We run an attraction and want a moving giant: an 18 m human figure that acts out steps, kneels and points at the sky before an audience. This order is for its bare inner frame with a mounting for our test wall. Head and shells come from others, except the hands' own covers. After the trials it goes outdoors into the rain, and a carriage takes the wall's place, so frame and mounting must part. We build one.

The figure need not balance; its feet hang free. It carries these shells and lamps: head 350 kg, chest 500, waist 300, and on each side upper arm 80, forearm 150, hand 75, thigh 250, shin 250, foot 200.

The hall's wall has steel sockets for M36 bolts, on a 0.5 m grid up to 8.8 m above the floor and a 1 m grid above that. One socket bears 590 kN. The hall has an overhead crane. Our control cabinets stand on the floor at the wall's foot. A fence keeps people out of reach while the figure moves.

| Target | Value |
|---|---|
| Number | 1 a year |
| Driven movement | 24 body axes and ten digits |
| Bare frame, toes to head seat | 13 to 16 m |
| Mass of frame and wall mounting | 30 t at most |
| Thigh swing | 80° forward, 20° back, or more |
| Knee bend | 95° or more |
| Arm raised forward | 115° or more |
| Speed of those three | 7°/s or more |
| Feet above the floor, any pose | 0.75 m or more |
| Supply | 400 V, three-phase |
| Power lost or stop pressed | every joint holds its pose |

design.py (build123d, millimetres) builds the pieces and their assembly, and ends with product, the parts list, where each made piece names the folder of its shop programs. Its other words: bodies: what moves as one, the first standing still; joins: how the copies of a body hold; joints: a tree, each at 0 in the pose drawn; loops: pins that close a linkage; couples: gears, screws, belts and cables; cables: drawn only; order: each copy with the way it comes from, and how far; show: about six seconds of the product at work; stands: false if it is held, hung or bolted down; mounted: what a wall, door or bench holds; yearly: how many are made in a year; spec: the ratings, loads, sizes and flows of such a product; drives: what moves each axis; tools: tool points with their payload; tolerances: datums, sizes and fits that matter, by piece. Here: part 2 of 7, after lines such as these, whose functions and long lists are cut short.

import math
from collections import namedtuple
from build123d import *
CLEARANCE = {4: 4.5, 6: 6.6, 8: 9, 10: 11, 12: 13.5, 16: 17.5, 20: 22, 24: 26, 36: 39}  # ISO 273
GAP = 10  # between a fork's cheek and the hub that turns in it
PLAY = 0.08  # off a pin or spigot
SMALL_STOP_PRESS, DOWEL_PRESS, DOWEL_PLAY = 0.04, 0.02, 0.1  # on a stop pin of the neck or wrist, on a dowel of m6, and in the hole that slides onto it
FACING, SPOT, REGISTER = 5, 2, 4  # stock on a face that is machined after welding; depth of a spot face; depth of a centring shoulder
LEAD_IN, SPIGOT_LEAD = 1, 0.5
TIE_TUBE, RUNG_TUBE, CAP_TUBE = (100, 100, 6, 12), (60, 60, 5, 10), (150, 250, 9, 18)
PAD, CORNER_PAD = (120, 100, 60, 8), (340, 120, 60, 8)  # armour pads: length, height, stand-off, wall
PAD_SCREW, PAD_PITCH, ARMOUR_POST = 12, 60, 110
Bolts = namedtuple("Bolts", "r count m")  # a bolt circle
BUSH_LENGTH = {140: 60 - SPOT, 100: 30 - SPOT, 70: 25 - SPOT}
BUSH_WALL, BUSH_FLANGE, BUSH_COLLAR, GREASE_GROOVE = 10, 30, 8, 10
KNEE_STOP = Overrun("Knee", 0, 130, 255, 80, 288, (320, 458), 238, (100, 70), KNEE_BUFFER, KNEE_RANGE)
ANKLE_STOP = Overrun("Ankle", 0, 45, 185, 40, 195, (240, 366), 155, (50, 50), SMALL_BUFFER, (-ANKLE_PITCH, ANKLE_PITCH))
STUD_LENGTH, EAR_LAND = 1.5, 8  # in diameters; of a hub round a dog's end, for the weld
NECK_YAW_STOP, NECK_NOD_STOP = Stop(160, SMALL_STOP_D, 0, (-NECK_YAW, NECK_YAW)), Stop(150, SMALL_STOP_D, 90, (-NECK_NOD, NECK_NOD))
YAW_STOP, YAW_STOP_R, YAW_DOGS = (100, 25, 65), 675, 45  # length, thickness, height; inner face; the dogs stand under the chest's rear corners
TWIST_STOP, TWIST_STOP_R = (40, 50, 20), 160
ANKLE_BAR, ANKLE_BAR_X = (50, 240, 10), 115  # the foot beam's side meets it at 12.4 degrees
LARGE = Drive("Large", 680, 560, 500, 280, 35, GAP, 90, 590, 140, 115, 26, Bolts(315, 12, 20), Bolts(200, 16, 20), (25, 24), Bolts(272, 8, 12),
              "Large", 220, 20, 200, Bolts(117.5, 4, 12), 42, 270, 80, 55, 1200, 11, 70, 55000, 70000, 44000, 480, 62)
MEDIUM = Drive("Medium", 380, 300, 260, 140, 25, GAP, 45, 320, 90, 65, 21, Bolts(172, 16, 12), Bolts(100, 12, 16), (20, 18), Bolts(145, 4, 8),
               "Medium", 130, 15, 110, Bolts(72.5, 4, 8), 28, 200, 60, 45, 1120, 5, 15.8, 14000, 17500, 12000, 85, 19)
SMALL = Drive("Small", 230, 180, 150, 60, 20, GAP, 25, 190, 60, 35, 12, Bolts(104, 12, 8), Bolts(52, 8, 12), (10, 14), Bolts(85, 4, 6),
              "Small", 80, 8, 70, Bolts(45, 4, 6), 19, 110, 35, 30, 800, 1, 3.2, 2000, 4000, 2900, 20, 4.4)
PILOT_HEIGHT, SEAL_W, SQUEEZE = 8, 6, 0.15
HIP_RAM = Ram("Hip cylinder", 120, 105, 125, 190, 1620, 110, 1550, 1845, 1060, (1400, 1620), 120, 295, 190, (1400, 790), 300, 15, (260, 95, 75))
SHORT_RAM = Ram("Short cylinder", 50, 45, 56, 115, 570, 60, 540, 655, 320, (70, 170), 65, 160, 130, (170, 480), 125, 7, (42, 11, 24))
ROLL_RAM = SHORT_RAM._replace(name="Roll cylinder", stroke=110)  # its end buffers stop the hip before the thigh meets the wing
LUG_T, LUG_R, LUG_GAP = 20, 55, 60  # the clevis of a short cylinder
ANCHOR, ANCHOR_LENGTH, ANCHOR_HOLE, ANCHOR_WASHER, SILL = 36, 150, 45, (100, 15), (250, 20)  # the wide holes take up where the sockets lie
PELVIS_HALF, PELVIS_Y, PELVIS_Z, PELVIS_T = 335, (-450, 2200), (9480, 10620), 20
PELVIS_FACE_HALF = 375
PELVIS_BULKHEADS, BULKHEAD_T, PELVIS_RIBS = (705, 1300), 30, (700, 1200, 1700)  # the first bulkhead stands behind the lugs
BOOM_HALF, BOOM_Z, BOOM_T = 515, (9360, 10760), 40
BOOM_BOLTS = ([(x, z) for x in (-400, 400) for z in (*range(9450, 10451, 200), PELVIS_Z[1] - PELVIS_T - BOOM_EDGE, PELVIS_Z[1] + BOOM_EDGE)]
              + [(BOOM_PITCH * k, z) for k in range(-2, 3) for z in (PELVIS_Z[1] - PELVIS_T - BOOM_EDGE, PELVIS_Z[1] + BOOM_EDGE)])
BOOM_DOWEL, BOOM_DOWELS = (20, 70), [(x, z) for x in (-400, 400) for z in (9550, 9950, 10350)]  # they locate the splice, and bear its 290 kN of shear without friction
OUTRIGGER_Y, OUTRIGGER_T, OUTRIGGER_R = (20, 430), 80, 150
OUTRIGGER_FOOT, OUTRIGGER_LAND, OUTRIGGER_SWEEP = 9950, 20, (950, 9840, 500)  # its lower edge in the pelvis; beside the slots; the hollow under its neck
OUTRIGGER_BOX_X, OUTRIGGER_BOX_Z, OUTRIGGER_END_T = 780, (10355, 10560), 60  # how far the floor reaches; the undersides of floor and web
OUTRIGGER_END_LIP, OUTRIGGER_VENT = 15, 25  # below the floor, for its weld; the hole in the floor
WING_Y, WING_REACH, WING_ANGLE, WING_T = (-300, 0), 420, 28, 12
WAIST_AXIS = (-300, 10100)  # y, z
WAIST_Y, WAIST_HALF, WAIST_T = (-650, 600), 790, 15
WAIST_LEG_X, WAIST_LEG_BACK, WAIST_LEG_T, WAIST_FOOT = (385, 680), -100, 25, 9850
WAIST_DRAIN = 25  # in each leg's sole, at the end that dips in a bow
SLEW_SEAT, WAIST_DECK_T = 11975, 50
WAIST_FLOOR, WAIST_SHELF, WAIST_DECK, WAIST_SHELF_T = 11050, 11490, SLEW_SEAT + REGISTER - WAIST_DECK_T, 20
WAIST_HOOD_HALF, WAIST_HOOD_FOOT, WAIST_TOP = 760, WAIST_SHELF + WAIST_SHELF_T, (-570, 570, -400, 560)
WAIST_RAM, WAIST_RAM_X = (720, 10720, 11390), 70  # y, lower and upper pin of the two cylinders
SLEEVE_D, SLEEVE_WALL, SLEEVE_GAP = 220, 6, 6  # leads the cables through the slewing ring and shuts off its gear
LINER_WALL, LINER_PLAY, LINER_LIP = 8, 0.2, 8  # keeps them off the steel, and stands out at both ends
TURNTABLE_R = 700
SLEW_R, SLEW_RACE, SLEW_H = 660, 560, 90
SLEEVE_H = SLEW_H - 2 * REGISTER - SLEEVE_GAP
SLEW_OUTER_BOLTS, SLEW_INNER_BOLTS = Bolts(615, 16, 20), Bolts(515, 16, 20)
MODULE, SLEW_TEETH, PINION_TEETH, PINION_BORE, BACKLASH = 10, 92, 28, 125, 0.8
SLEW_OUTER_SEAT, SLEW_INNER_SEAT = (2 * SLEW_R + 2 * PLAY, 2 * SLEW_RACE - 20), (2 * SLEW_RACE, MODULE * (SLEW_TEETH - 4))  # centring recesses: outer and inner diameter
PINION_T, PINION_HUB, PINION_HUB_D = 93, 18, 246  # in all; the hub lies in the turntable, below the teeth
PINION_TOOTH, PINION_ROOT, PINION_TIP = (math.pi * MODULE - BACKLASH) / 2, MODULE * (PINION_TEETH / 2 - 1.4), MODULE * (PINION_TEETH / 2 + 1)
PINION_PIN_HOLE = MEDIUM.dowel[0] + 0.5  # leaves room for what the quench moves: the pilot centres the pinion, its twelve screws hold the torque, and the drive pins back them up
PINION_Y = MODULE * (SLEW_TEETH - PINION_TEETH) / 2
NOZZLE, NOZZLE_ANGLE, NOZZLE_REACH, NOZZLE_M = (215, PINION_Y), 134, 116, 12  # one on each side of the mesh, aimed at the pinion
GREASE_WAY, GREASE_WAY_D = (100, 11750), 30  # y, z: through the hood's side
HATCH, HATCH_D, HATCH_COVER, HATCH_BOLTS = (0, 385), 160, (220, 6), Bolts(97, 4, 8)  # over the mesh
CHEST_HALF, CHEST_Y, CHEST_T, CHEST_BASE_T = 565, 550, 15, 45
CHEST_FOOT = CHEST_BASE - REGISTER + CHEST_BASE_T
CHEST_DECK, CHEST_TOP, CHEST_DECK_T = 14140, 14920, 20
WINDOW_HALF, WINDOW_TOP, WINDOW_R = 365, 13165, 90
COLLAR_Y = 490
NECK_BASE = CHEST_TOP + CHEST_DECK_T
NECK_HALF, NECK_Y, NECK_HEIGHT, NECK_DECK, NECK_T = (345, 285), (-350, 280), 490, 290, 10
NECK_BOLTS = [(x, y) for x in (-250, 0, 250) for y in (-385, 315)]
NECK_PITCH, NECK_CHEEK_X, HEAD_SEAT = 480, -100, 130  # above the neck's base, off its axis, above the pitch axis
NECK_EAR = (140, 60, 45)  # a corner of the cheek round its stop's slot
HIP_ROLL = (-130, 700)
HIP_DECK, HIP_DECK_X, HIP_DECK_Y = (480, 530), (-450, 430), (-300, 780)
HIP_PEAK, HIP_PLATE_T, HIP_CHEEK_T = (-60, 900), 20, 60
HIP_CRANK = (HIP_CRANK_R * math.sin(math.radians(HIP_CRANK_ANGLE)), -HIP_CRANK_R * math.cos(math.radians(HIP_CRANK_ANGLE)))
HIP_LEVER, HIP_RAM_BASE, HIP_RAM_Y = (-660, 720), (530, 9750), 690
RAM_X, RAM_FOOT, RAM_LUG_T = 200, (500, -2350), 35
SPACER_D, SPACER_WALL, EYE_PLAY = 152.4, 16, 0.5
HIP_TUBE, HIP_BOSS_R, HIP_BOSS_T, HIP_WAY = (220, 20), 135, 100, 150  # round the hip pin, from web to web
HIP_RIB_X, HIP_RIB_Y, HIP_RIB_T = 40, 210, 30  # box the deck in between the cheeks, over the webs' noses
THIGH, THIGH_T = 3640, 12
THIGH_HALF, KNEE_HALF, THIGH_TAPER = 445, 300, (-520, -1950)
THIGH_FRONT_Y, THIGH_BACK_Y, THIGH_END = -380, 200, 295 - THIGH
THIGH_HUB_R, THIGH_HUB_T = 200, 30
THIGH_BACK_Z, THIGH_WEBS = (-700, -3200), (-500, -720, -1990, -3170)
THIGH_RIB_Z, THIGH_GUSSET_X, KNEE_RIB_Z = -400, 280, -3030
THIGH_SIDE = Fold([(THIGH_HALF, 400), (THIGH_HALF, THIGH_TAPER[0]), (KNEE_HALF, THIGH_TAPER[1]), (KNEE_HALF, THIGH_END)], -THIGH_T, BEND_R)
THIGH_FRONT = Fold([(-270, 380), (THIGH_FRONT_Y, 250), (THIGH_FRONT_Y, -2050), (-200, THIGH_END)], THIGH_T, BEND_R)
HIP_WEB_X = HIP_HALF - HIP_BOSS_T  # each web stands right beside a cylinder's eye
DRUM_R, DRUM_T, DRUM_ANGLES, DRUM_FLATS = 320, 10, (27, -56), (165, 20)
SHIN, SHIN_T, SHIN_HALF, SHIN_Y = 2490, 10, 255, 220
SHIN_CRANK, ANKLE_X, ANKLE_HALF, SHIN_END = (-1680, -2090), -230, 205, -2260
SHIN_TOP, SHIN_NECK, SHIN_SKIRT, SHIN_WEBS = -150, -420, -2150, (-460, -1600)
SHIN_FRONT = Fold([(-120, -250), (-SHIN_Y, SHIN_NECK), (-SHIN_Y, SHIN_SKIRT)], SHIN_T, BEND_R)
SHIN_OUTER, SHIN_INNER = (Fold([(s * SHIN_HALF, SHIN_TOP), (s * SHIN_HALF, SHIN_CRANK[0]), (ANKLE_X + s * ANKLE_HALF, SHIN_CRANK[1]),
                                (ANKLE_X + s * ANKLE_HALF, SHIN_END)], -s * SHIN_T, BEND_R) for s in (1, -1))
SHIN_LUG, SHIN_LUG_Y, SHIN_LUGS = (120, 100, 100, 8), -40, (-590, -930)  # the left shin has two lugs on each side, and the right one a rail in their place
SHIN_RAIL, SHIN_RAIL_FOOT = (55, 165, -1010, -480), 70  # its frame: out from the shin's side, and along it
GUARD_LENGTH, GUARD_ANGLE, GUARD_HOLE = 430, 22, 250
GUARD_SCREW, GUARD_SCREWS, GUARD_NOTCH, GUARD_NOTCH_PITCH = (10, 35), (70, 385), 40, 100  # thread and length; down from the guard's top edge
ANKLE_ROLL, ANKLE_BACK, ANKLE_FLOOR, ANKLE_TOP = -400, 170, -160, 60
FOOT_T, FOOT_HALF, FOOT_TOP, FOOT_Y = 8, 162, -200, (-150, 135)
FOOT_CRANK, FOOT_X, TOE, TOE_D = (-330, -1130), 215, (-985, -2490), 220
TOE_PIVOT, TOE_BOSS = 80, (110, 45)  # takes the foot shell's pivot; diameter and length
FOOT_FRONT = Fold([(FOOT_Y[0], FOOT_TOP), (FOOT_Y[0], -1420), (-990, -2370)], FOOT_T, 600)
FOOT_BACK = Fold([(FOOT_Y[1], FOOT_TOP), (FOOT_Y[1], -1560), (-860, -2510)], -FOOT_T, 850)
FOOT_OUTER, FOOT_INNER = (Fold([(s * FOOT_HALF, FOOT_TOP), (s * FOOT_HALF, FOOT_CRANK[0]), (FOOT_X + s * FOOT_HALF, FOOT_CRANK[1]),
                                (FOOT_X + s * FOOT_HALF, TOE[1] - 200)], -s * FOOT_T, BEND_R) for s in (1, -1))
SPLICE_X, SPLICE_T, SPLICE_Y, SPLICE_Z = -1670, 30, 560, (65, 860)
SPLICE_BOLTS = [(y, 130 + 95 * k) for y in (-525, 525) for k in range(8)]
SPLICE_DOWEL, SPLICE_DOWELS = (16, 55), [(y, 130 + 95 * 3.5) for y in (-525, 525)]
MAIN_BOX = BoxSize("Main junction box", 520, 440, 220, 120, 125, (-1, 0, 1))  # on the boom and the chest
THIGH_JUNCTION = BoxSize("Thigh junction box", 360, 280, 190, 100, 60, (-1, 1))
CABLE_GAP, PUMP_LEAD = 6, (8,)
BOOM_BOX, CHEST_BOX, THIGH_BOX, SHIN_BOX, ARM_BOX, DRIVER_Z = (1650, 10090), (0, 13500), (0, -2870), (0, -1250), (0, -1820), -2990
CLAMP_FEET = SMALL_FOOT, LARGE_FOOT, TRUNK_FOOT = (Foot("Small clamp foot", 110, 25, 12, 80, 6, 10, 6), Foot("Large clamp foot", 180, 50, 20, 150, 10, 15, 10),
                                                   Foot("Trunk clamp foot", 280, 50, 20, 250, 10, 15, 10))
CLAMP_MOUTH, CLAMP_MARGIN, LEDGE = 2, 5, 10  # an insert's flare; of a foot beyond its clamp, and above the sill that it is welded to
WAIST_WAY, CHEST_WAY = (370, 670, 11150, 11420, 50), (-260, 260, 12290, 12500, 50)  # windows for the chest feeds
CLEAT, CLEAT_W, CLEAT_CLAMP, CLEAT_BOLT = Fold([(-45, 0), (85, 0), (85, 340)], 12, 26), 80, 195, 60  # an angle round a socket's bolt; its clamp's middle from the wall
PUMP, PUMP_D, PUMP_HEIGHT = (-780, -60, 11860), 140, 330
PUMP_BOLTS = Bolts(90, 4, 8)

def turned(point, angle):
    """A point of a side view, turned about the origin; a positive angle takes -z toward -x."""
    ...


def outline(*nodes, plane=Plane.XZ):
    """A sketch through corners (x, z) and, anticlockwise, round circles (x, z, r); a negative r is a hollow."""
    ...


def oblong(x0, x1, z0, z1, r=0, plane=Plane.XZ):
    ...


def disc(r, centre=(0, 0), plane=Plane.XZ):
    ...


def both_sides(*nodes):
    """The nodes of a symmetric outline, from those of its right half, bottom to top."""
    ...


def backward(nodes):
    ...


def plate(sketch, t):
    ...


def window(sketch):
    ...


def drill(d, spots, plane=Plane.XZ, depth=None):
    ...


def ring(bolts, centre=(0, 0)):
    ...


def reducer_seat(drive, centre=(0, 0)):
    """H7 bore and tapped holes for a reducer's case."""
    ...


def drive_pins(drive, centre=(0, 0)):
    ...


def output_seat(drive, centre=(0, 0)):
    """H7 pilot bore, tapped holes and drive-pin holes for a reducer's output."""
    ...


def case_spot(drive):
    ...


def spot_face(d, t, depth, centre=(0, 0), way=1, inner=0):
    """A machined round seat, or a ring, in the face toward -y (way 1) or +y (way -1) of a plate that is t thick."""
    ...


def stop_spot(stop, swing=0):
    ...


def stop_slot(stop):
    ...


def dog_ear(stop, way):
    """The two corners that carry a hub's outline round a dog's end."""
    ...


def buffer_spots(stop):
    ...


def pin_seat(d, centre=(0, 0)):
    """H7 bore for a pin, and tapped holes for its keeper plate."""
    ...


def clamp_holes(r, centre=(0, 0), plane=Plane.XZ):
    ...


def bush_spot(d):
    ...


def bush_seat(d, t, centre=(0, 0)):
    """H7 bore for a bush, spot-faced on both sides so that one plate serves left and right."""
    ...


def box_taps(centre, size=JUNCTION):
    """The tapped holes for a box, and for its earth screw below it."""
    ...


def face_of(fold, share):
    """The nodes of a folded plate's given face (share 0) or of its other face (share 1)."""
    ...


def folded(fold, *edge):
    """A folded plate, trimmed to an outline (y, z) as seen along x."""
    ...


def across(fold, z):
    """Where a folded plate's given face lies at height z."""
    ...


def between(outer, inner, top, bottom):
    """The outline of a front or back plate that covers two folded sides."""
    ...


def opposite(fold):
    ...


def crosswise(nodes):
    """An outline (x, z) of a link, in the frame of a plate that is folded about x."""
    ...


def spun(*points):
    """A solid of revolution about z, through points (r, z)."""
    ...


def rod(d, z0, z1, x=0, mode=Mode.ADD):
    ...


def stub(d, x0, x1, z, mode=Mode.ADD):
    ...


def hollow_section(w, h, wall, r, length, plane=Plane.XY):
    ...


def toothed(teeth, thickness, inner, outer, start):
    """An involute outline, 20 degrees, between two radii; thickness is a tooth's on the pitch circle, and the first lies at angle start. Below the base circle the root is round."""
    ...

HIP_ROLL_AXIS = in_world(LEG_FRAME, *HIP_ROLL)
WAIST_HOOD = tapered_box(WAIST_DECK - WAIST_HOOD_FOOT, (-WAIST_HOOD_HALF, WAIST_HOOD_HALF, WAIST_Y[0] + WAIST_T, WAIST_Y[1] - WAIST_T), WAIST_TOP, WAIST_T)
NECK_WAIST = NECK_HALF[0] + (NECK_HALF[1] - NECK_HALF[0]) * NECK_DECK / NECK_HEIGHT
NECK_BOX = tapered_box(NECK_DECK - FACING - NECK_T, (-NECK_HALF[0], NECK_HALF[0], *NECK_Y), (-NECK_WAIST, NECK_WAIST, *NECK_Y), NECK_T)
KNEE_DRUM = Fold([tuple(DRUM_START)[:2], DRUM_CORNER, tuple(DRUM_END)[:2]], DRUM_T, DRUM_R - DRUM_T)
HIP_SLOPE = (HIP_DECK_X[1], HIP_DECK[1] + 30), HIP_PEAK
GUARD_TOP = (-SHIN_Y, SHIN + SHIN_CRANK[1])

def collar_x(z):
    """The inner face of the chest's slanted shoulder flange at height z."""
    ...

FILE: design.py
def make_pelvis_side():
    with BuildPart() as part:
        plate(oblong(PELVIS_Y[0] + PELVIS_T, PELVIS_Y[1], PELVIS_Z[0] + PELVIS_T, PELVIS_Z[1] - PELVIS_T), PELVIS_T)
        for y in OUTRIGGER_Y:
            window(oblong(y, y + OUTRIGGER_T, OUTRIGGER_FOOT, PELVIS_Z[1]))
        drill(104, [WAIST_AXIS])
        drill(8, box_taps(BOOM_BOX, MAIN_BOX))
    return part.part


def make_pelvis_bulkhead():
    half = PELVIS_HALF - PELVIS_T
    with BuildPart() as part:
        plate(oblong(-half, half, PELVIS_Z[0] + PELVIS_T, PELVIS_Z[1] - PELVIS_T), BULKHEAD_T)
        window(oblong(-190, 190, 9560, 9940, 120))
    return part.part


def make_pelvis_front():
    with BuildPart() as part:
        plate(oblong(-PELVIS_FACE_HALF, PELVIS_FACE_HALF, *PELVIS_Z), PELVIS_T)
    return part.part


def make_pelvis_rib():
    with BuildPart() as part:
        plate(outline(*both_sides((PELVIS_HALF - 50, -70), (PELVIS_HALF, 0))), PELVIS_T)
    return part.part


def make_boom_flange():
    with BuildPart() as part:
        plate(oblong(-BOOM_HALF, BOOM_HALF, *BOOM_Z), BOOM_T)
        window(oblong(-200, 200, 9700, 10400, 120))
        drill(CLEARANCE[24], BOOM_BOLTS)
        drill(BOOM_DOWEL[0] + DOWEL_PLAY, BOOM_DOWELS)
    return part.part


def make_boom_gusset():
    height = BOOM_Z[1] - PELVIS_Z[1] - 10
    with BuildPart() as part:
        plate(outline((-240, 0), (0, 0), (0, height), (-20, height), (-240, 15)), PELVIS_T)
    return part.part


def make_waist_boss():
    with BuildPart() as part:
        plate(disc(120), PELVIS_FACE_HALF - PELVIS_HALF)
        bush_seat(100, PELVIS_FACE_HALF - PELVIS_HALF)
    return part.part


def make_outrigger():
    """With a leg level its eye takes 425 kN, and its neck 100 MPa; the flame-cut edges are dressed smooth."""
    (x, z), root, (*centre, r) = HIP_ROLL_AXIS, PELVIS_HALF + OUTRIGGER_LAND, OUTRIGGER_SWEEP
    eyes = [(-x, z), (x, z)]
    with BuildPart() as part:
        plate(outline(*both_sides((root, OUTRIGGER_FOOT), (*centre, -r), (x, z, OUTRIGGER_R), (root, PELVIS_Z[1] - PELVIS_T))), OUTRIGGER_T)
        for centre in eyes:
            spot_face(bush_spot(140), OUTRIGGER_T, SPOT, centre)
            spot_face(140 + 2 * BUSH_WALL, OUTRIGGER_T, SPOT + BUSH_LENGTH[140], centre)
            clamp_holes(HIP_BOSS_R - 15, centre)
        drill(HIP_WAY, eyes)
    return part.part


def make_outrigger_web():
    with BuildPart() as part:
        plate(oblong(PELVIS_HALF, 900, OUTRIGGER_Y[0] + OUTRIGGER_T, OUTRIGGER_Y[1]), PELVIS_T)
    return part.part


def make_outrigger_floor():
    front, back = OUTRIGGER_Y[0] + OUTRIGGER_T, OUTRIGGER_Y[1]
    with BuildPart() as part:
        plate(oblong(PELVIS_HALF, OUTRIGGER_BOX_X, front, back), PELVIS_T)
        drill(OUTRIGGER_VENT, [((PELVIS_HALF + OUTRIGGER_BOX_X) / 2, (front + back) / 2)])
    return part.part


def make_outrigger_end():
    low, high = OUTRIGGER_BOX_Z
    with BuildPart() as part:
        plate(oblong(OUTRIGGER_Y[0] + OUTRIGGER_T, OUTRIGGER_Y[1], low - OUTRIGGER_END_LIP, high), OUTRIGGER_END_T)
    return part.part


def make_pelvis_lug():
    x, z = HIP_RAM_BASE
    with BuildPart() as part:
        plate(outline((PELVIS_HALF, z - 190), (x, z, LUG_R), (PELVIS_HALF, z + LUG_R)), LUG_T)
        pin_seat(ROLL_RAM.pin, HIP_RAM_BASE)
    return part.part


def make_cylinder_lug():
    """Stands on its base line, with the pin above it."""
    with BuildPart() as part:
        plate(outline((-95, 0), (95, 0), (0, WAIST_RAM[1] - PELVIS_Z[1], LUG_R)), LUG_T)
        pin_seat(SHORT_RAM.pin, (0, WAIST_RAM[1] - PELVIS_Z[1]))
    return part.part


def make_wing():
    with BuildPart() as part:
        plate(oblong(10, WING_REACH, *WING_Y), WING_T)
    return part.part


def make_wing_web():
    tip = turned((WING_REACH, 0), WING_ANGLE)
    with BuildPart() as part:
        plate(outline((0, 0), tip, (tip[0] - 20, 60), (0, 200)), WING_T)
    return part.part


def make_armour_pad(size=PAD):
    length, height, stand, wall = size
    with BuildPart() as part:
        hollow_section(height, stand, wall, 1.5 * wall, length, Plane.YZ.shift_origin((0, 0, stand / 2)))
        drill(PAD_SCREW, [(-PAD_PITCH / 2, 0), (PAD_PITCH / 2, 0)], Plane.XY.offset(stand), 2 * wall)
    return part.part


def make_armour_post():
    with BuildPart() as part:
        hollow_section(*RUNG_TUBE, ARMOUR_POST)
    return part.part


def make_edge_lug():
    """Takes an armour bracket's bolt, or a 3.25 t shackle."""
    with BuildPart() as part:
        plate(outline((-45, 0), (45, 0), (0, 45, 30)), 20)
        drill(CLEARANCE[20], [(0, 42)])
    return part.part


def bore_places(bores):
    """Where cables lie along their row, from its middle."""
    span = sum(bores) + CABLE_GAP * (len(bores) - 1)
    return [sum(bores[:k]) + CABLE_GAP * k + (d - span) / 2 for k, d in enumerate(bores)]


def clamp_size(bores):
    """The foot that a row of cables fits on, and the height of their clamp."""
    foot = next(foot for foot in CLAMP_FEET if sum(bores) + CABLE_GAP * (len(bores) + 1) + foot.m <= foot.pitch)
    return foot, 10 * math.ceil((max(bores) + 2 * foot.wall + foot.grip) / 10) - foot.grip


def clamp_screws(foot, middle=0):
    return [(middle + side * foot.pitch / 2, 0) for side in (-1, 1)]


def make_clamp_foot(foot):
    with BuildPart() as part:
        plate(oblong(-foot.length / 2, foot.length / 2, 0, foot.t), foot.width)
        drill(foot.m, clamp_screws(foot), Plane.XY)
    return part.part


def make_cable_clamp(bores):
    foot, height = clamp_size(bores)
    with BuildPart() as part:
        plate(oblong(CLAMP_MARGIN - foot.length / 2, foot.length / 2 - CLAMP_MARGIN, 0, height), foot.width)
        for d, x in zip(bores, bore_places(bores)):
            drill(d, [(x, height / 2)])
        chamfer(part.edges().filter_by(GeomType.CIRCLE), CLAMP_MOUTH)
        drill(CLEARANCE[foot.m], clamp_screws(foot), Plane.XY)
    return part.part


def make_wall_cleat():
    x, reach_ = CLEAT.path[-1]
    with BuildPart() as part:
        folded(CLEAT, (-CLEAT_W / 2, 0), (CLEAT_W / 2, 0), (CLEAT_W / 2, reach_), (-CLEAT_W / 2, reach_))
        drill(CLEARANCE[ANCHOR], [(0, 0)], Plane.XY)
        drill(TRUNK_FOOT.m, clamp_screws(TRUNK_FOOT, CLEAT_CLAMP), Plane((x, 0, 0), x_dir=(0, 0, 1), z_dir=(1, 0, 0)))
    return part.part


def make_yaw_stop():
    length, t, height = YAW_STOP
    with BuildPart() as part:
        plate(oblong(-length / 2, length / 2, 0, height), t)
    return part.part


def flat_stop(width, length, t):
    with BuildPart() as part:
        plate(oblong(-width / 2, width / 2, 0, length), t)
    return part.part


def make_twist_stop():
    return flat_stop(*TWIST_STOP)


def make_ankle_stop():
    return flat_stop(*ANKLE_BAR)


def make_stop_plate(stop):
    tip, (low, high), r = stop.lever - stop.buffer.d / 2 - 5, stop.root, 10
    with BuildPart() as part:
        plate(outline(*both_sides((stop.tongue, tip), (stop.tongue + r, low - r, -r), (stop.half, low), (stop.half, high))), stop.t)
        drill(stop.buffer.stud, buffer_spots(stop))
    return part.part


def make_dog(stop, half):
    with BuildPart() as part:
        Box(2 * half, *stop.dog)
    return part.part


def make_buffer(buffer):
    with BuildPart() as part:
        rod(buffer.d, 0, buffer.height)
        fillet(part.edges().sort_by(Axis.Z)[-1], 2)
        rod(buffer.stud, -STUD_LENGTH * buffer.stud, 0)
    return part.part


def make_gusset():
    with BuildPart() as part:
        plate(outline((0, 0), (60, 0), (60, 20), (10, 260), (0, 260)), 12)
    return part.part


# ================================================================ waist
def make_waist_front():
    inner, outer = WAIST_LEG_X
    right = [(inner, WAIST_FOOT), (outer, WAIST_FOOT), (outer + 90, WAIST_FLOOR - 90, -90), (WAIST_HALF, WAIST_FLOOR), (WAIST_HALF, WAIST_SHELF)]
    with BuildPart() as part:
        plate(outline(*both_sides((inner - 150, WAIST_FLOOR - 150, -150), *right)), WAIST_T)
    return part.part


def make_waist_leg_side():
    front, foot = WAIST_Y[0] + WAIST_T, WAIST_FOOT + WAIST_T
    with BuildPart() as part:
        plate(outline((front, foot), (WAIST_LEG_BACK, foot), (WAIST_LEG_BACK, 10800), (250, WAIST_FLOOR), (front, WAIST_FLOOR)), WAIST_LEG_T)
        pin_seat(100, WAIST_AXIS)
    return part.part


def make_waist_leg_back():
    with BuildPart() as part:
        plate(oblong(WAIST_LEG_X[0] + WAIST_LEG_T, WAIST_LEG_X[1] - WAIST_LEG_T, WAIST_FOOT + WAIST_T, 10800), WAIST_T)
    return part.part


def make_waist_leg_sole():
    with BuildPart() as part:
        plate(oblong(*WAIST_LEG_X, WAIST_Y[0] + WAIST_T, WAIST_LEG_BACK), WAIST_T)
        drill(WAIST_DRAIN, [(sum(WAIST_LEG_X) / 2, WAIST_Y[0] + WAIST_T + 1.5 * WAIST_DRAIN)])
    return part.part


def make_waist_floor():
    with BuildPart() as part:
        plate(oblong(-WAIST_HALF, WAIST_HALF, WAIST_Y[0] + WAIST_T, WAIST_Y[1]), WAIST_SHELF_T)
        drill(MEDIUM.d + 80, [(0, PINION_Y)])
    return part.part


def make_waist_side():
    with BuildPart() as part:
        plate(oblong(WAIST_Y[0] + WAIST_T, WAIST_Y[1] - WAIST_T, WAIST_FLOOR + WAIST_SHELF_T, WAIST_SHELF), WAIST_T)
    return part.part


def make_waist_back():
    with BuildPart() as part:
        plate(oblong(-WAIST_HALF, WAIST_HALF, WAIST_FLOOR + WAIST_SHELF_T, WAIST_SHELF), WAIST_T)
        for side in (-1, 1):
            window(oblong(side * WAIST_WAY[0], side * WAIST_WAY[1], *WAIST_WAY[2:]))
    return part.part


def make_waist_shelf():
    with BuildPart() as part:
        plate(outline(*both_sides((540, WAIST_Y[0] - 65), (620, WAIST_Y[0]), (WAIST_HALF, WAIST_Y[0]), (WAIST_HALF, WAIST_Y[1]))), WAIST_SHELF_T)
        window(oblong(-600, 600, -480, PINION_Y + 60, 150))
        drill(MEDIUM.d + 20, [(0, PINION_Y)])  # lets the yaw drive down
    return part.part


def make_waist_hood_front():
    with BuildPart() as part:
        plate(outline(*WAIST_HOOD["front"][1]), WAIST_T)
    return part.part


def make_waist_hood_back():
    with BuildPart() as part:
        plate(outline(*WAIST_HOOD["back"][1]), WAIST_T)
    return part.part


def hood_hole():
    """Where the grease lines pass the hood's side, in the product."""
    y, z = GREASE_WAY
    share = (z - WAIST_HOOD_FOOT) / (WAIST_DECK - WAIST_HOOD_FOOT)
    return Vector(WAIST_HOOD_HALF + (WAIST_TOP[1] - WAIST_HOOD_HALF) * share - WAIST_T / 2, y, z)


def make_waist_hood_side():
    at, corners = WAIST_HOOD["right"]
    hole = (at.inverse() * Pos(hood_hole() - Vector(0, 0, WAIST_HOOD_FOOT))).position
    with BuildPart() as part:
        plate(outline(*corners), WAIST_T)
        drill(GREASE_WAY_D, [(hole.X, hole.Z)])
    return part.part


def make_turntable():
    """The slewing ring's centring recess and the yaw reducer's seat are cut in one setting, which fixes the gears' centre distance."""
    with BuildPart() as part:
        plate(outline((0, 0, TURNTABLE_R), (600, 600), (300, TURNTABLE_R), (-300, TURNTABLE_R), (-600, 600)), WAIST_DECK_T)
        spot_face(SLEW_OUTER_SEAT[0], WAIST_DECK_T, REGISTER, inner=SLEW_OUTER_SEAT[1])
        spot_face(case_spot(MEDIUM), WAIST_DECK_T, SPOT, (0, PINION_Y), -1)
        reducer_seat(MEDIUM, (0, PINION_Y))
        drill(SLEEVE_D - 2 * SLEEVE_WALL, [(0, 0)])  # cable way
        drill(NOZZLE_M, [(side * NOZZLE[0], NOZZLE[1]) for side in (-1, 1)])
        drill(SLEW_OUTER_BOLTS.m, ring(SLEW_OUTER_BOLTS))
        clamp_holes(250)
    return part.part


def make_grease_nozzle():
    rise = SLEW_H / 2
    with BuildPart() as part:
        rod(NOZZLE_M, -WAIST_DECK_T - 10, rise + 8)
        with BuildSketch():
            RegularPolygon(8.5, 6, major_radius=False)
        extrude(amount=8)
        stub(8, 0, NOZZLE_REACH, rise)
    return part.part


def make_cable_sleeve():
    with BuildPart() as part:
        rod(SLEEVE_D, 0, SLEEVE_H)
        Hole(SLEEVE_D / 2 - SLEEVE_WALL)
    return part.part


def make_cable_liner():
    outer, collar = SLEEVE_D / 2 - SLEEVE_WALL - LINER_PLAY, SLEEVE_D / 2
    lip = (collar - outer + LINER_WALL) / 2
    with BuildPart() as part:
        spun((outer - LINER_WALL / 2, -WAIST_DECK_T - LINER_LIP, LINER_WALL / 2), (outer, SLEEVE_H), (collar, SLEEVE_H),
             (collar - lip, SLEEVE_H + SLEEVE_GAP + CHEST_BASE_T + LINER_LIP, lip))
    return part.part


def make_waist_bar():
    with BuildPart() as part:
        plate(oblong(-500, 500, -60, 0), 25)
    return part.part


def make_waist_lug():
    y, _, z = WAIST_RAM
    back = WAIST_Y[1]
    with BuildPart() as part:  # reaches from floor to shelf, which take its moment
        plate(outline((back, WAIST_FLOOR), (back + 35, WAIST_FLOOR), (back + 55, z - 200), (back + 55, z - 90), (y, z, LUG_R), (back + 35, WAIST_HOOD_FOOT), (back, WAIST_HOOD_FOOT)), LUG_T)
        pin_seat(SHORT_RAM.pin, (y, z))
    return part.part


def make_pump_shelf():
    x = WAIST_HOOD_HALF + (WAIST_TOP[1] - WAIST_HOOD_HALF) * (PUMP[2] - 10 - WAIST_HOOD_FOOT) / (WAIST_DECK - WAIST_HOOD_FOOT)
    with BuildPart() as part:
        plate(outline((0, 0, 115), (-PUMP[0] - x, -130), (-PUMP[0] - x, 130)), 10)
        drill(PUMP_BOLTS.m, ring(PUMP_BOLTS))
    return part.part


def make_grease_pump():
    with BuildPart() as part:
        r = PUMP_D / 2
        spun((0, 0), (105, 0), (105, 8), (r, 8), (r, 130), (r - 10, 140), (r - 10, PUMP_HEIGHT - 25), (r, PUMP_HEIGHT - 25), (r, PUMP_HEIGHT), (0, PUMP_HEIGHT))
        drill(CLEARANCE[PUMP_BOLTS.m], ring(PUMP_BOLTS), Plane.XY)
    return part.part


def make_yaw_pinion():
    with BuildPart() as part:
        extrude(Pos(0, 0, PINION_HUB) * toothed(PINION_TEETH, PINION_TOOTH, PINION_ROOT, PINION_TIP, 0), PINION_T - PINION_HUB, dir=(0, 0, 1))
        rod(PINION_HUB_D, 0, PINION_HUB)
        chamfer(part.faces().sort_by(Axis.Z)[0].edges(), SPIGOT_LEAD)
        drill(PINION_BORE, [(0, 0)], Plane.XY)
        drill(MEDIUM.pilot, [(0, 0)], Plane.XY, PILOT_HEIGHT + 2)
        drill(MEDIUM.output_bolts.m, ring(MEDIUM.output_bolts), Plane.XY, 2 * MEDIUM.output_bolts.m)
        drill(PINION_PIN_HOLE, drive_pins(MEDIUM), Plane.XY, MEDIUM.dowel[1] + 4)
        clamp_holes(MEDIUM.output_bolts.r, plane=Plane.XY)
    return part.part


def make_slewing_outer_ring():
    with BuildPart() as part:
        spun((SLEW_RACE, 0), (SLEW_R, 0), (SLEW_R, SLEW_H - GAP), (SLEW_RACE, SLEW_H - GAP), (SLEW_RACE, 60), (SLEW_RACE + 15, 45), (SLEW_RACE, 30))
        with Locations((0, 0, SLEW_H - GAP)), Locations(*ring(SLEW_OUTER_BOLTS)):
            CounterBoreHole(CLEARANCE[20] / 2, 17, 22)
    return part.part


def make_slewing_inner_ring():
    pitch_r, race = MODULE * SLEW_TEETH / 2, SLEW_RACE - PLAY
    with BuildPart() as part:
        spun((400, GAP), (race, GAP), (race, 30), (race + 15, 45), (race, 60), (race, SLEW_H), (400, SLEW_H))
        extrude(toothed(SLEW_TEETH, math.pi * MODULE / 2 + BACKLASH / 2, pitch_r - 0.9 * MODULE, pitch_r + 1.25 * MODULE, 0), SLEW_H, mode=Mode.SUBTRACT)
        drill(SLEW_INNER_BOLTS.m, ring(SLEW_INNER_BOLTS), Plane.XY.offset(SLEW_H), 50)
    return part.part


# ================================================================ chest
def make_chest_base():
    half = CHEST_HALF + 15
    with BuildPart() as part:
        plate(oblong(-half, half, -half, half, 30), CHEST_BASE_T)
        spot_face(SLEW_INNER_SEAT[0], CHEST_BASE_T, REGISTER, inner=SLEW_INNER_SEAT[1])  # centres it on the inner ring
        drill(SLEEVE_D + 2 * SLEEVE_GAP, [(0, 0)])  # turns round the cable liner
        drill(CLEARANCE[20], ring(SLEW_INNER_BOLTS))
        drill(HATCH_D, [HATCH])
        drill(HATCH_BOLTS.m, ring(HATCH_BOLTS, HATCH))
        clamp_holes(250)
    return part.part


def make_gear_hatch():
    with BuildPart() as part:
        plate(disc(HATCH_COVER[0] / 2), HATCH_COVER[1])
        drill(CLEARANCE[HATCH_BOLTS.m], ring(HATCH_BOLTS))
    return part.part


def make_chest_front():
    half = [(WINDOW_HALF - WINDOW_R, WINDOW_TOP - WINDOW_R, -WINDOW_R), (WINDOW_HALF - 60, CHEST_FOOT + 75, -60), (WINDOW_HALF - 80, CHEST_FOOT + 15),
            (WINDOW_HALF - 80, CHEST_FOOT), (CHEST_HALF, CHEST_FOOT), (CHEST_HALF, CHEST_DECK)]
    with BuildPart() as part:
        plate(outline(*both_sides(*half)), CHEST_T)
    return part.part


def make_chest_back():
    with BuildPart() as part:
        plate(oblong(-CHEST_HALF, CHEST_HALF, CHEST_FOOT, CHEST_DECK), CHEST_T)
        window(oblong(*CHEST_WAY))
        drill(8, box_taps(CHEST_BOX, MAIN_BOX))
    return part.part


def make_chest_side():
    with BuildPart() as part:
        plate(oblong(CHEST_T - CHEST_Y, CHEST_Y - CHEST_T, CHEST_FOOT, CHEST_DECK), CHEST_T)
    return part.part


def make_chest_floor():
    with BuildPart() as part:
        plate(oblong(CHEST_T - CHEST_HALF, CHEST_HALF - CHEST_T, CHEST_T - CHEST_Y, CHEST_Y - CHEST_T), CHEST_T)
        window(oblong(-300, 300, -400, 150, 120))
    return part.part


def make_rung():
    with BuildPart() as part:
        hollow_section(*RUNG_TUBE, 2 * (CHEST_HALF - CHEST_T))
    return part.part


def make_chest_deck():
    half = collar_x(CHEST_DECK + CHEST_DECK_T)
    with BuildPart() as part:
        plate(outline(*both_sides((CHEST_HALF, -CHEST_Y - 15), (half, -COLLAR_Y), (half, COLLAR_Y), (CHEST_HALF, CHEST_Y + 15))), CHEST_DECK_T)
        window(oblong(-300, 300, -300, 300, 120))
    return part.part


def make_collar_wall():
    low = CHEST_DECK + CHEST_DECK_T
    with BuildPart() as part:
        plate(outline(*both_sides((collar_x(low), low), (collar_x(CHEST_TOP), CHEST_TOP))), CHEST_T)
    return part.part


def make_breast_plate():
    with BuildPart() as part:
        plate(outline(*both_sides((CHEST_HALF, CHEST_DECK + CHEST_DECK_T), (400, CHEST_TOP - 30))), 25)
    return part.part


def make_chest_flange():
    with BuildPart() as part:
        plate(oblong(-SPLICE_Y, SPLICE_Y, *SPLICE_Z), SPLICE_T)
        window(oblong(-330, 330, SPLICE_Z[0] + 185, SPLICE_Z[1] - 170, 120))
        drill(20, SPLICE_BOLTS)
        drill(SPLICE_DOWEL[0], SPLICE_DOWELS)
    return part.part


def make_chest_roof():
    half = collar_x(NECK_BASE)
    with BuildPart() as part:
        plate(oblong(-half, half, -COLLAR_Y, COLLAR_Y), CHEST_DECK_T)
        drill(300, [(0, 0)])
        drill(16, NECK_BOLTS)
    return part.part


# ================================================================ neck
def make_neck_base():
    with BuildPart() as part:
        plate(oblong(-NECK_HALF[0] - 15, NECK_HALF[0] + 15, NECK_Y[0] - 65, NECK_Y[1] + 65, 20), NECK_T)
        drill(400, [(0, 0)])
        drill(CLEARANCE[16], NECK_BOLTS)
    return part.part

def make_neck_front():
    with BuildPart() as part:
        plate(outline(*both_sides((NECK_HALF[0], NECK_T), (NECK_HALF[1], NECK_HEIGHT))), NECK_T)
    return part.part


def make_neck_side():
    with BuildPart() as part:
        plate(outline(*NECK_BOX["right"][1]), NECK_T)
    return part.part


def make_neck_back():
    with BuildPart() as part:
        plate(outline(*NECK_BOX["back"][1]), NECK_T)
        window(oblong(-130, 130, 50, 220, 40))  # cable way
    return part.part


def make_neck_deck():
    with BuildPart() as part:
        plate(oblong(-NECK_WAIST, NECK_WAIST, NECK_Y[0] + NECK_T, NECK_Y[1]), SMALL.cheek + FACING)
        spot_face(case_spot(SMALL), SMALL.cheek + FACING, FACING)
        reducer_seat(SMALL)
        stop_slot(NECK_YAW_STOP)
        clamp_holes(230)
    return part.part


def make_neck_table():
    with BuildPart() as part:
        plate(outline((NECK_CHEEK_X - SMALL.cheek, -120), (*stop_spot(NECK_YAW_STOP), 30), (0, 0, 90), (NECK_CHEEK_X - SMALL.cheek, 120)), SMALL.cheek)
        output_seat(SMALL)
        drill(NECK_YAW_STOP.d, [stop_spot(NECK_YAW_STOP)])
    return part.part


def make_neck_cheek():
    drop, (y, z, r) = NECK_PITCH - NECK_DECK - 2 * SMALL.cheek - GAP, NECK_EAR
    with BuildPart() as part:
        plate(outline((-110, -drop), (110, -drop), (y, -z, r), NECK_EAR, (0, 0, SMALL.d / 2 + 5)), SMALL.cheek)
        reducer_seat(SMALL)
        stop_slot(NECK_NOD_STOP)
    return part.part


def make_head_hub():
    with BuildPart() as part:
        plate(outline((0, 0, 80), (*stop_spot(NECK_NOD_STOP), 30), (110, HEAD_SEAT), (-110, HEAD_SEAT)), SMALL.cheek)
        output_seat(SMALL)
        drill(NECK_NOD_STOP.d, [stop_spot(NECK_NOD_STOP)])
    return part.part


def make_head_seat():
    with BuildPart() as part:
        plate(oblong(NECK_CHEEK_X + GAP, 130, -120, 120, 20), 15)
        drill(12, ring(Bolts(80, 4, 12), (30, 0)))
    return part.part


# ================================================================ hip block
def hip_gable(inner):
    return outline((inner, HIP_DECK[1]), (HIP_DECK_X[1], HIP_DECK[1]), *HIP_SLOPE, (inner + 130, HIP_PEAK[1]), (inner, HIP_PEAK[1] - 90))


def make_hip_deck():
    with BuildPart() as part:
        plate(oblong(*HIP_DECK_X, *HIP_DECK_Y), HIP_DECK[1] - HIP_DECK[0])
        window(oblong(2 * HIP_DECK_X[0], -HIP_WEB_X - 15, OUTRIGGER_Y[0] - 3 * GAP, OUTRIGGER_Y[1] + OUTRIGGER_T + 3 * GAP, 30))  # clears the outriggers
    return part.part


def make_hip_gable():
    with BuildPart() as part:
        plate(hip_gable(HIP_DECK_X[0]), HIP_PLATE_T)
    return part.part


def make_hip_cheek():
    with BuildPart() as part:
        plate(hip_gable(-HIP_WEB_X), HIP_CHEEK_T)
        pin_seat(140, HIP_ROLL)
    return part.part


def make_hip_roof():
    with BuildPart() as part:
        plate(oblong(0, math.dist(*HIP_SLOPE), HIP_DECK_Y[0], OUTRIGGER_Y[1] + OUTRIGGER_T + GAP + HIP_CHEEK_T), HIP_PLATE_T)
    return part.part


def make_hip_web():
    top, back = HIP_DECK[0], HIP_DECK_Y[1]
    with BuildPart() as part:  # the throat clears the thigh's front plate in the kneel
        plate(outline((0, 0, 170), (*HIP_CRANK, 130), (back + 60, 80), (back + 60, top - 150), (back, top), (210, top), (210, top - 25), (430, 240, -80)), HIP_CHEEK_T)
        drill(HIP_WAY, [(0, 0)])
        pin_seat(HIP_RAM.pin, HIP_CRANK)
    return part.part


def make_hip_tube():
    half = HIP_WEB_X - HIP_CHEEK_T
    with BuildPart() as part:
        rod(HIP_TUBE[0], -half, half)
        Hole(HIP_TUBE[0] / 2 - HIP_TUBE[1])
    return part.part


def make_hip_boss():
    with BuildPart() as part:
        plate(disc(HIP_BOSS_R), HIP_BOSS_T)
        spot_face(bush_spot(140), HIP_BOSS_T, SPOT)
        spot_face(140 + 2 * BUSH_WALL, HIP_BOSS_T, SPOT + BUSH_LENGTH[140])
        drill(HIP_WAY, [(0, 0)])
        clamp_holes(HIP_BOSS_R - 15)
    return part.part


def hip_roof_z(x):
    (x0, z0), (x1, z1) = HIP_SLOPE
    return z0 + (z1 - z0) * (x - x0) / (x1 - x0)


def make_hip_rib():
    with BuildPart() as part:
        plate(oblong(OUTRIGGER_Y[0] - GAP, OUTRIGGER_Y[1] + OUTRIGGER_T + GAP, HIP_DECK[1], hip_roof_z(HIP_RIB_X + HIP_RIB_T)), HIP_RIB_T)
    return part.part


def make_hip_diaphragm():
    low, top = HIP_DECK[1], hip_roof_z(HIP_RIB_X + HIP_RIB_T)
    with BuildPart() as part:
        plate(outline((-HIP_WEB_X, low), (HIP_RIB_X, low), (HIP_RIB_X, top), (-200, top), (-HIP_WEB_X, 700)), HIP_RIB_T)
        drill(HIP_WAY, [HIP_ROLL])
    return part.part


def make_hip_lever():
    with BuildPart() as part:
        plate(outline((HIP_DECK_X[0], HIP_DECK[1]), (-260, HIP_DECK[1]), (-290, 800), (*HIP_LEVER, LUG_R), (-560, 640)), LUG_T)
        pin_seat(ROLL_RAM.pin, HIP_LEVER)
    return part.part


MIDDLE_SPACER = 2 * RAM_X - HIP_RAM.eye_w - 2 * EYE_PLAY


def make_middle_spacer():
    with BuildPart() as part:
        rod(SPACER_D, -MIDDLE_SPACER / 2, MIDDLE_SPACER / 2)
        Hole(SPACER_D / 2 - SPACER_WALL)
        drill(12, [(0, 0)], Plane.YZ.offset(SPACER_D / 2), 2 * SPACER_WALL)
    return part.part


# ================================================================ thigh
def make_thigh_front():
    with BuildPart() as part:
        folded(THIGH_FRONT, *both_sides((KNEE_HALF, THIGH_END - 50), *THIGH_SIDE.path[2::-1]))
    return part.part


def make_thigh_side_a():
    edge, end = face_of(THIGH_FRONT, 1), KNEE_STOP.root[0] - THIGH - EAR_LAND
    with BuildPart() as part:
        folded(THIGH_SIDE, *edge, (edge[-1][0] + 30, end), (THIGH_BACK_Y - THIGH_T, end), (THIGH_BACK_Y - THIGH_T, 200), (0, edge[0][1]))
        drill(144, [(0, 0)], Plane.YZ)
    return part.part


def make_thigh_side_b():
    return mirror(make_thigh_side_a(), Plane.XZ)


def make_thigh_back():
    with BuildPart() as part:
        plate(outline(*between(THIGH_SIDE, opposite(THIGH_SIDE), *THIGH_BACK_Z)), THIGH_T)
        for z in (-1050, -1550):
            window(oblong(-140, 140, z - 170, z + 170, 120))  # hand holes
        drill(8, box_taps(THIGH_BOX, THIGH_JUNCTION))
    return part.part


def thigh_web(z, back=THIGH_BACK_Y - THIGH_T):
    half, front = across(THIGH_SIDE, z - THIGH_T) - THIGH_T - 0.1, across(THIGH_FRONT, z - THIGH_T) + THIGH_T + 0.15
    with BuildPart() as part:
        plate(oblong(-half, half, front, back), THIGH_T)
        window(oblong(110 - half, half - 110, front + 110, back - 110, 60))
    return part.part


def make_thigh_bend_web():
    """Holds the sides where they are folded; it stops short of the hip's crank."""
    return thigh_web(THIGH_WEBS[0], THIGH_BACK_Y - 75)


def make_thigh_top_web():
    return thigh_web(THIGH_WEBS[1])


def make_thigh_middle_web():
    return thigh_web(THIGH_WEBS[2])


def make_thigh_bottom_web():
    return thigh_web(THIGH_WEBS[3])


def make_thigh_hub():
    with BuildPart() as part:
        plate(disc(THIGH_HUB_R - 25), THIGH_HUB_T)
        pin_seat(140)
    return part.part


def make_thigh_lug():
    y, z = RAM_FOOT
    with BuildPart() as part:
        plate(outline((THIGH_BACK_Y, z - 330), (y, z, 125), (y - 115, z + 150), (THIGH_BACK_Y, THIGH_TAPER[1])), RAM_LUG_T)
        pin_seat(HIP_RAM.pin, RAM_FOOT)
    return part.part


def make_thigh_rib():
    with BuildPart() as part:
        plate(outline((THIGH_HALF, 0), (-THIGH_HALF, 0), (-THIGH_HALF, -25), (-THIGH_GUSSET_X, -10, 75), (0, -640, -600), (THIGH_GUSSET_X, -10, 75), (THIGH_HALF, -25)), 20)
    return part.part


def make_knee_rib():
    with BuildPart() as part:
        plate(outline((170, 0), (-170, 0), (-170, -70), (0, -230, -200), (170, -70)), 20)
    return part.part


def make_knee_drum():
    with BuildPart() as part:
        folded(KNEE_DRUM, *both_sides((KNEE_HALF, -2 * DRUM_R), (KNEE_HALF, 2 * DRUM_R)))
    return part.part


def knee_cheek(r):
    return outline((0, 0, r), (THIGH_BACK_Y, 560), (-180, 560), (-215, 330))


def make_knee_drive_cheek():
    with BuildPart() as part:
        plate(knee_cheek(LARGE.d / 2 + 5), LARGE.cheek)
        reducer_seat(LARGE)
    return part.part


def make_knee_pin_cheek():
    with BuildPart() as part:
        plate(knee_cheek(DRUM_R + 5), LARGE.cheek)
        pin_seat(100)
    return part.part


# ================================================================ shin
def shin_hub():
    r = LARGE.output_d / 2 + 10
    return outline((0, 0, r), *dog_ear(KNEE_STOP, -1), (0, 0, r), (-110, -290), (-190, -520), (140, -520))


def make_shin_drive_hub():
    with BuildPart() as part:
        plate(shin_hub(), LARGE.cheek)
        output_seat(LARGE)
    return part.part


def make_shin_pin_hub():
    with BuildPart() as part:
        plate(shin_hub(), LARGE.cheek)
        bush_seat(100, LARGE.cheek)
    return part.part


def make_left_shin_front():
    with BuildPart() as part:
        folded(SHIN_FRONT, *crosswise(between(SHIN_OUTER, SHIN_INNER, SHIN_TOP, SHIN_END)))
    return part.part


def make_right_shin_front():
    return mirror(make_left_shin_front(), Plane.XZ)


def shin_side(fold):
    edge, back = face_of(SHIN_FRONT, 1), SHIN_Y - SHIN_T
    with BuildPart() as part:
        folded(fold, *edge[:-1], (-back, SHIN_END), (back, SHIN_END), (back, edge[0][1]))
    return part.part


def make_left_shin_outer():
    return shin_side(SHIN_OUTER)


def make_left_shin_inner():
    return shin_side(SHIN_INNER)


def make_right_shin_outer():
    return mirror(shin_side(SHIN_OUTER), Plane.XZ)


def make_right_shin_inner():
    return mirror(shin_side(SHIN_INNER), Plane.XZ)


def make_shin_back():
    with BuildPart() as part:
        plate(outline(*between(SHIN_OUTER, SHIN_INNER, SHIN_NECK, SHIN_SKIRT)), SHIN_T)
        window(oblong(-110, 110, -950, -600, 100))  # hand hole
        drill(8, box_taps(SHIN_BOX))
    return part.part


def make_shin_web():
    with BuildPart() as part:
        plate(oblong(SHIN_T - SHIN_HALF, SHIN_HALF - SHIN_T, SHIN_T - SHIN_Y, SHIN_Y - SHIN_T), SHIN_T)
        drill(240, [(0, 0)])
    return part.part


def make_shin_end_web():
    with BuildPart() as part:  # holds the sides at their lower bend
        plate(oblong(SHIN_T - ANKLE_HALF, ANKLE_HALF - SHIN_T, SHIN_T - SHIN_Y, SHIN_Y - SHIN_T), 20)
        drill(240, [(0, 0)])
    return part.part


def make_shin_rail():
    near, far, bottom, top = SHIN_RAIL
    with BuildPart() as part:
        plate(outline((near, bottom + 20), (far, bottom), (far, top - 40), (near, top)), 20)
        for z in SHIN_LUGS:
            plate(oblong(0, near, z - SHIN_RAIL_FOOT / 2, z + SHIN_RAIL_FOOT / 2), 20)
        window(oblong(near + 30, far - 30, bottom + 80, top - 100, 20))
    return part.part


def ankle_cheek():
    nose = Vector(GUARD_TOP) + Vector(turned((0, -GUARD_LENGTH), GUARD_ANGLE))
    return outline((0, 0, MEDIUM.d / 2 + 5), (SHIN_Y - SHIN_T, GUARD_TOP[1] - 30), (GUARD_TOP[0] - 30 * math.tan(math.radians(GUARD_ANGLE)), GUARD_TOP[1] - 30), (nose.X, nose.Y))


def make_ankle_drive_cheek():
    with BuildPart() as part:
        plate(ankle_cheek(), MEDIUM.cheek)
        guard_seat()
        reducer_seat(MEDIUM)
    return part.part


def make_ankle_pin_cheek():
    with BuildPart() as part:
        plate(ankle_cheek(), MEDIUM.cheek)
        guard_seat()
        pin_seat(70)
    return part.part


def guard_screws():
    return [(side * (ANKLE_HALF + MEDIUM.cheek / 2), -run) for side in (-1, 1) for run in GUARD_SCREWS]


def guard_seat():
    """The guard's tapped holes in a cheek's front edge."""
    (y, z), (m, length) = GUARD_TOP, GUARD_SCREW
    along, outward = turned((0, -1), GUARD_ANGLE), turned((-1, 0), GUARD_ANGLE)
    edge = Plane((y, 0, z), x_dir=(along[0], 0, along[1]), z_dir=(outward[0], 0, outward[1]))
    drill(m, [(run, 0) for run in GUARD_SCREWS], edge, length - SHIN_T + 5)


def make_ankle_guard():
    half = ANKLE_HALF + MEDIUM.cheek
    with BuildPart() as part:
        plate(oblong(-half, half, -GUARD_LENGTH, 0), SHIN_T)
        drill(GUARD_HOLE, [(0, -GUARD_LENGTH / 2)])
        drill(GUARD_NOTCH, [(k * GUARD_NOTCH_PITCH, 0) for k in (-1, 0, 1)])
        drill(CLEARANCE[GUARD_SCREW[0]], guard_screws())
    return part.part


# ================================================================ ankle block and foot beam
def ankle_hub():
    front, floor = FOOT_Y[0] + SHIN_T, ANKLE_FLOOR + 20
    return outline(*dog_ear(ANKLE_STOP, 1), *dog_ear(ANKLE_STOP, -1), (front, 0), (front, floor), (ANKLE_BACK, floor), (ANKLE_BACK, ANKLE_TOP),
                   (ANKLE_BACK + MEDIUM.cheek + FACING + EAR_LAND, ANKLE_TOP))


def make_ankle_drive_hub():
    with BuildPart() as part:
        plate(ankle_hub(), MEDIUM.cheek)
        output_seat(MEDIUM)
    return part.part


def make_ankle_pin_hub():
    with BuildPart() as part:
        plate(ankle_hub(), MEDIUM.cheek)
        bush_seat(70, MEDIUM.cheek)
    return part.part


def make_ankle_floor():
    with BuildPart() as part:
        plate(oblong(GAP - ANKLE_HALF, ANKLE_HALF - GAP, FOOT_Y[0] + SHIN_T, ANKLE_BACK), 20)
    return part.part


def make_ankle_front():
    with BuildPart() as part:
        plate(oblong(-FOOT_HALF, FOOT_HALF, ANKLE_FLOOR, 90), SHIN_T)
    return part.part


def make_ankle_roll_cheek():
    half = ANKLE_HALF - GAP
    with BuildPart() as part:
        plate(outline((0, ANKLE_ROLL, half), (half, ANKLE_TOP), (-half, ANKLE_TOP)), MEDIUM.cheek + FACING)
        spot_face(case_spot(MEDIUM), MEDIUM.cheek + FACING, FACING, (0, ANKLE_ROLL))
        reducer_seat(MEDIUM, (0, ANKLE_ROLL))
        clamp_holes(125, (0, -100))
    return part.part


def make_ankle_rib():
    back = ANKLE_BACK + MEDIUM.cheek + FACING
    with BuildPart() as part:  # stiffens the roll cheek down to the reducer's flange
        plate(outline((back, ANKLE_ROLL + 115), (back + 30, ANKLE_ROLL + 115), (back + 85, ANKLE_FLOOR), (back + 15, 50), (back, 50)), 20)
    return part.part


def make_foot_hub():
    with BuildPart() as part:
        plate(outline(*between(FOOT_OUTER, FOOT_INNER, ANKLE_ROLL + 150, ANKLE_ROLL - 150)), MEDIUM.cheek)  # bears on both sides of the beam
        output_seat(MEDIUM, (0, ANKLE_ROLL))
    return part.part


def foot_skin(fold):
    with BuildPart() as part:
        folded(fold, *crosswise(between(FOOT_OUTER, FOOT_INNER, FOOT_TOP, TOE[1] - 100)))
    return part.part


def foot_side(fold):
    with BuildPart() as part:
        folded(fold, *face_of(FOOT_FRONT, 1), (*TOE, TOE_D / 2 + 2), *backward(face_of(FOOT_BACK, 1)))
        drill(TOE_PIVOT, [TOE], Plane.YZ)
    return part.part


def make_left_foot_front():
    return foot_skin(FOOT_FRONT)


def make_left_foot_back():
    return foot_skin(FOOT_BACK)


def make_left_foot_outer():
    return foot_side(FOOT_OUTER)


def make_left_foot_inner():
    return foot_side(FOOT_INNER)


def make_right_foot_front():
    return mirror(foot_skin(FOOT_FRONT), Plane.XZ)


def make_right_foot_back():
    return mirror(foot_skin(FOOT_BACK), Plane.XZ)


def make_right_foot_outer():
    return mirror(foot_side(FOOT_OUTER), Plane.XZ)


def make_right_foot_inner():
    return mirror(foot_side(FOOT_INNER), Plane.XZ)


def make_foot_web():
    with BuildPart() as part:
        plate(oblong(FOOT_T - FOOT_HALF, FOOT_HALF - FOOT_T, FOOT_Y[0] + FOOT_T, FOOT_Y[1] - FOOT_T), FOOT_T)
        drill(120, [(0, 0)])
    return part.part


def make_toe_boss():
    with BuildPart() as part:
        rod(TOE_BOSS[0], 0, TOE_BOSS[1])
        Hole(TOE_PIVOT / 2)
    return part.part


def make_toe_drum():
    with BuildPart() as part:
        rod(TOE_D, FOOT_T - FOOT_HALF, FOOT_HALF - FOOT_T)
        Hole(TOE_D / 2 - FOOT_T)
    return part.part


def make_seam_strap():
    with BuildPart() as part:
        plate(oblong(-FOOT_HALF, FOOT_HALF, -15, 15), 12)
    return part.part


def make_shin_strap():
    with BuildPart() as part:
        plate(oblong(20 - SHIN_HALF, SHIN_HALF - 20, -25, 25), 20)
    return part.part


# ================================================================ shoulder yoke
def make_yoke_flange():
    with BuildPart() as part:
        plate(oblong(-SPLICE_Y, SPLICE_Y, *SPLICE_Z), SPLICE_T)
        window(oblong(-330, 330, SPLICE_Z[0] + 185, SPLICE_Z[1] - 170, 120))
        drill(CLEARANCE[20], SPLICE_BOLTS)
        drill(SPLICE_DOWEL[0] + DOWEL_PLAY, SPLICE_DOWELS)
    return part.part
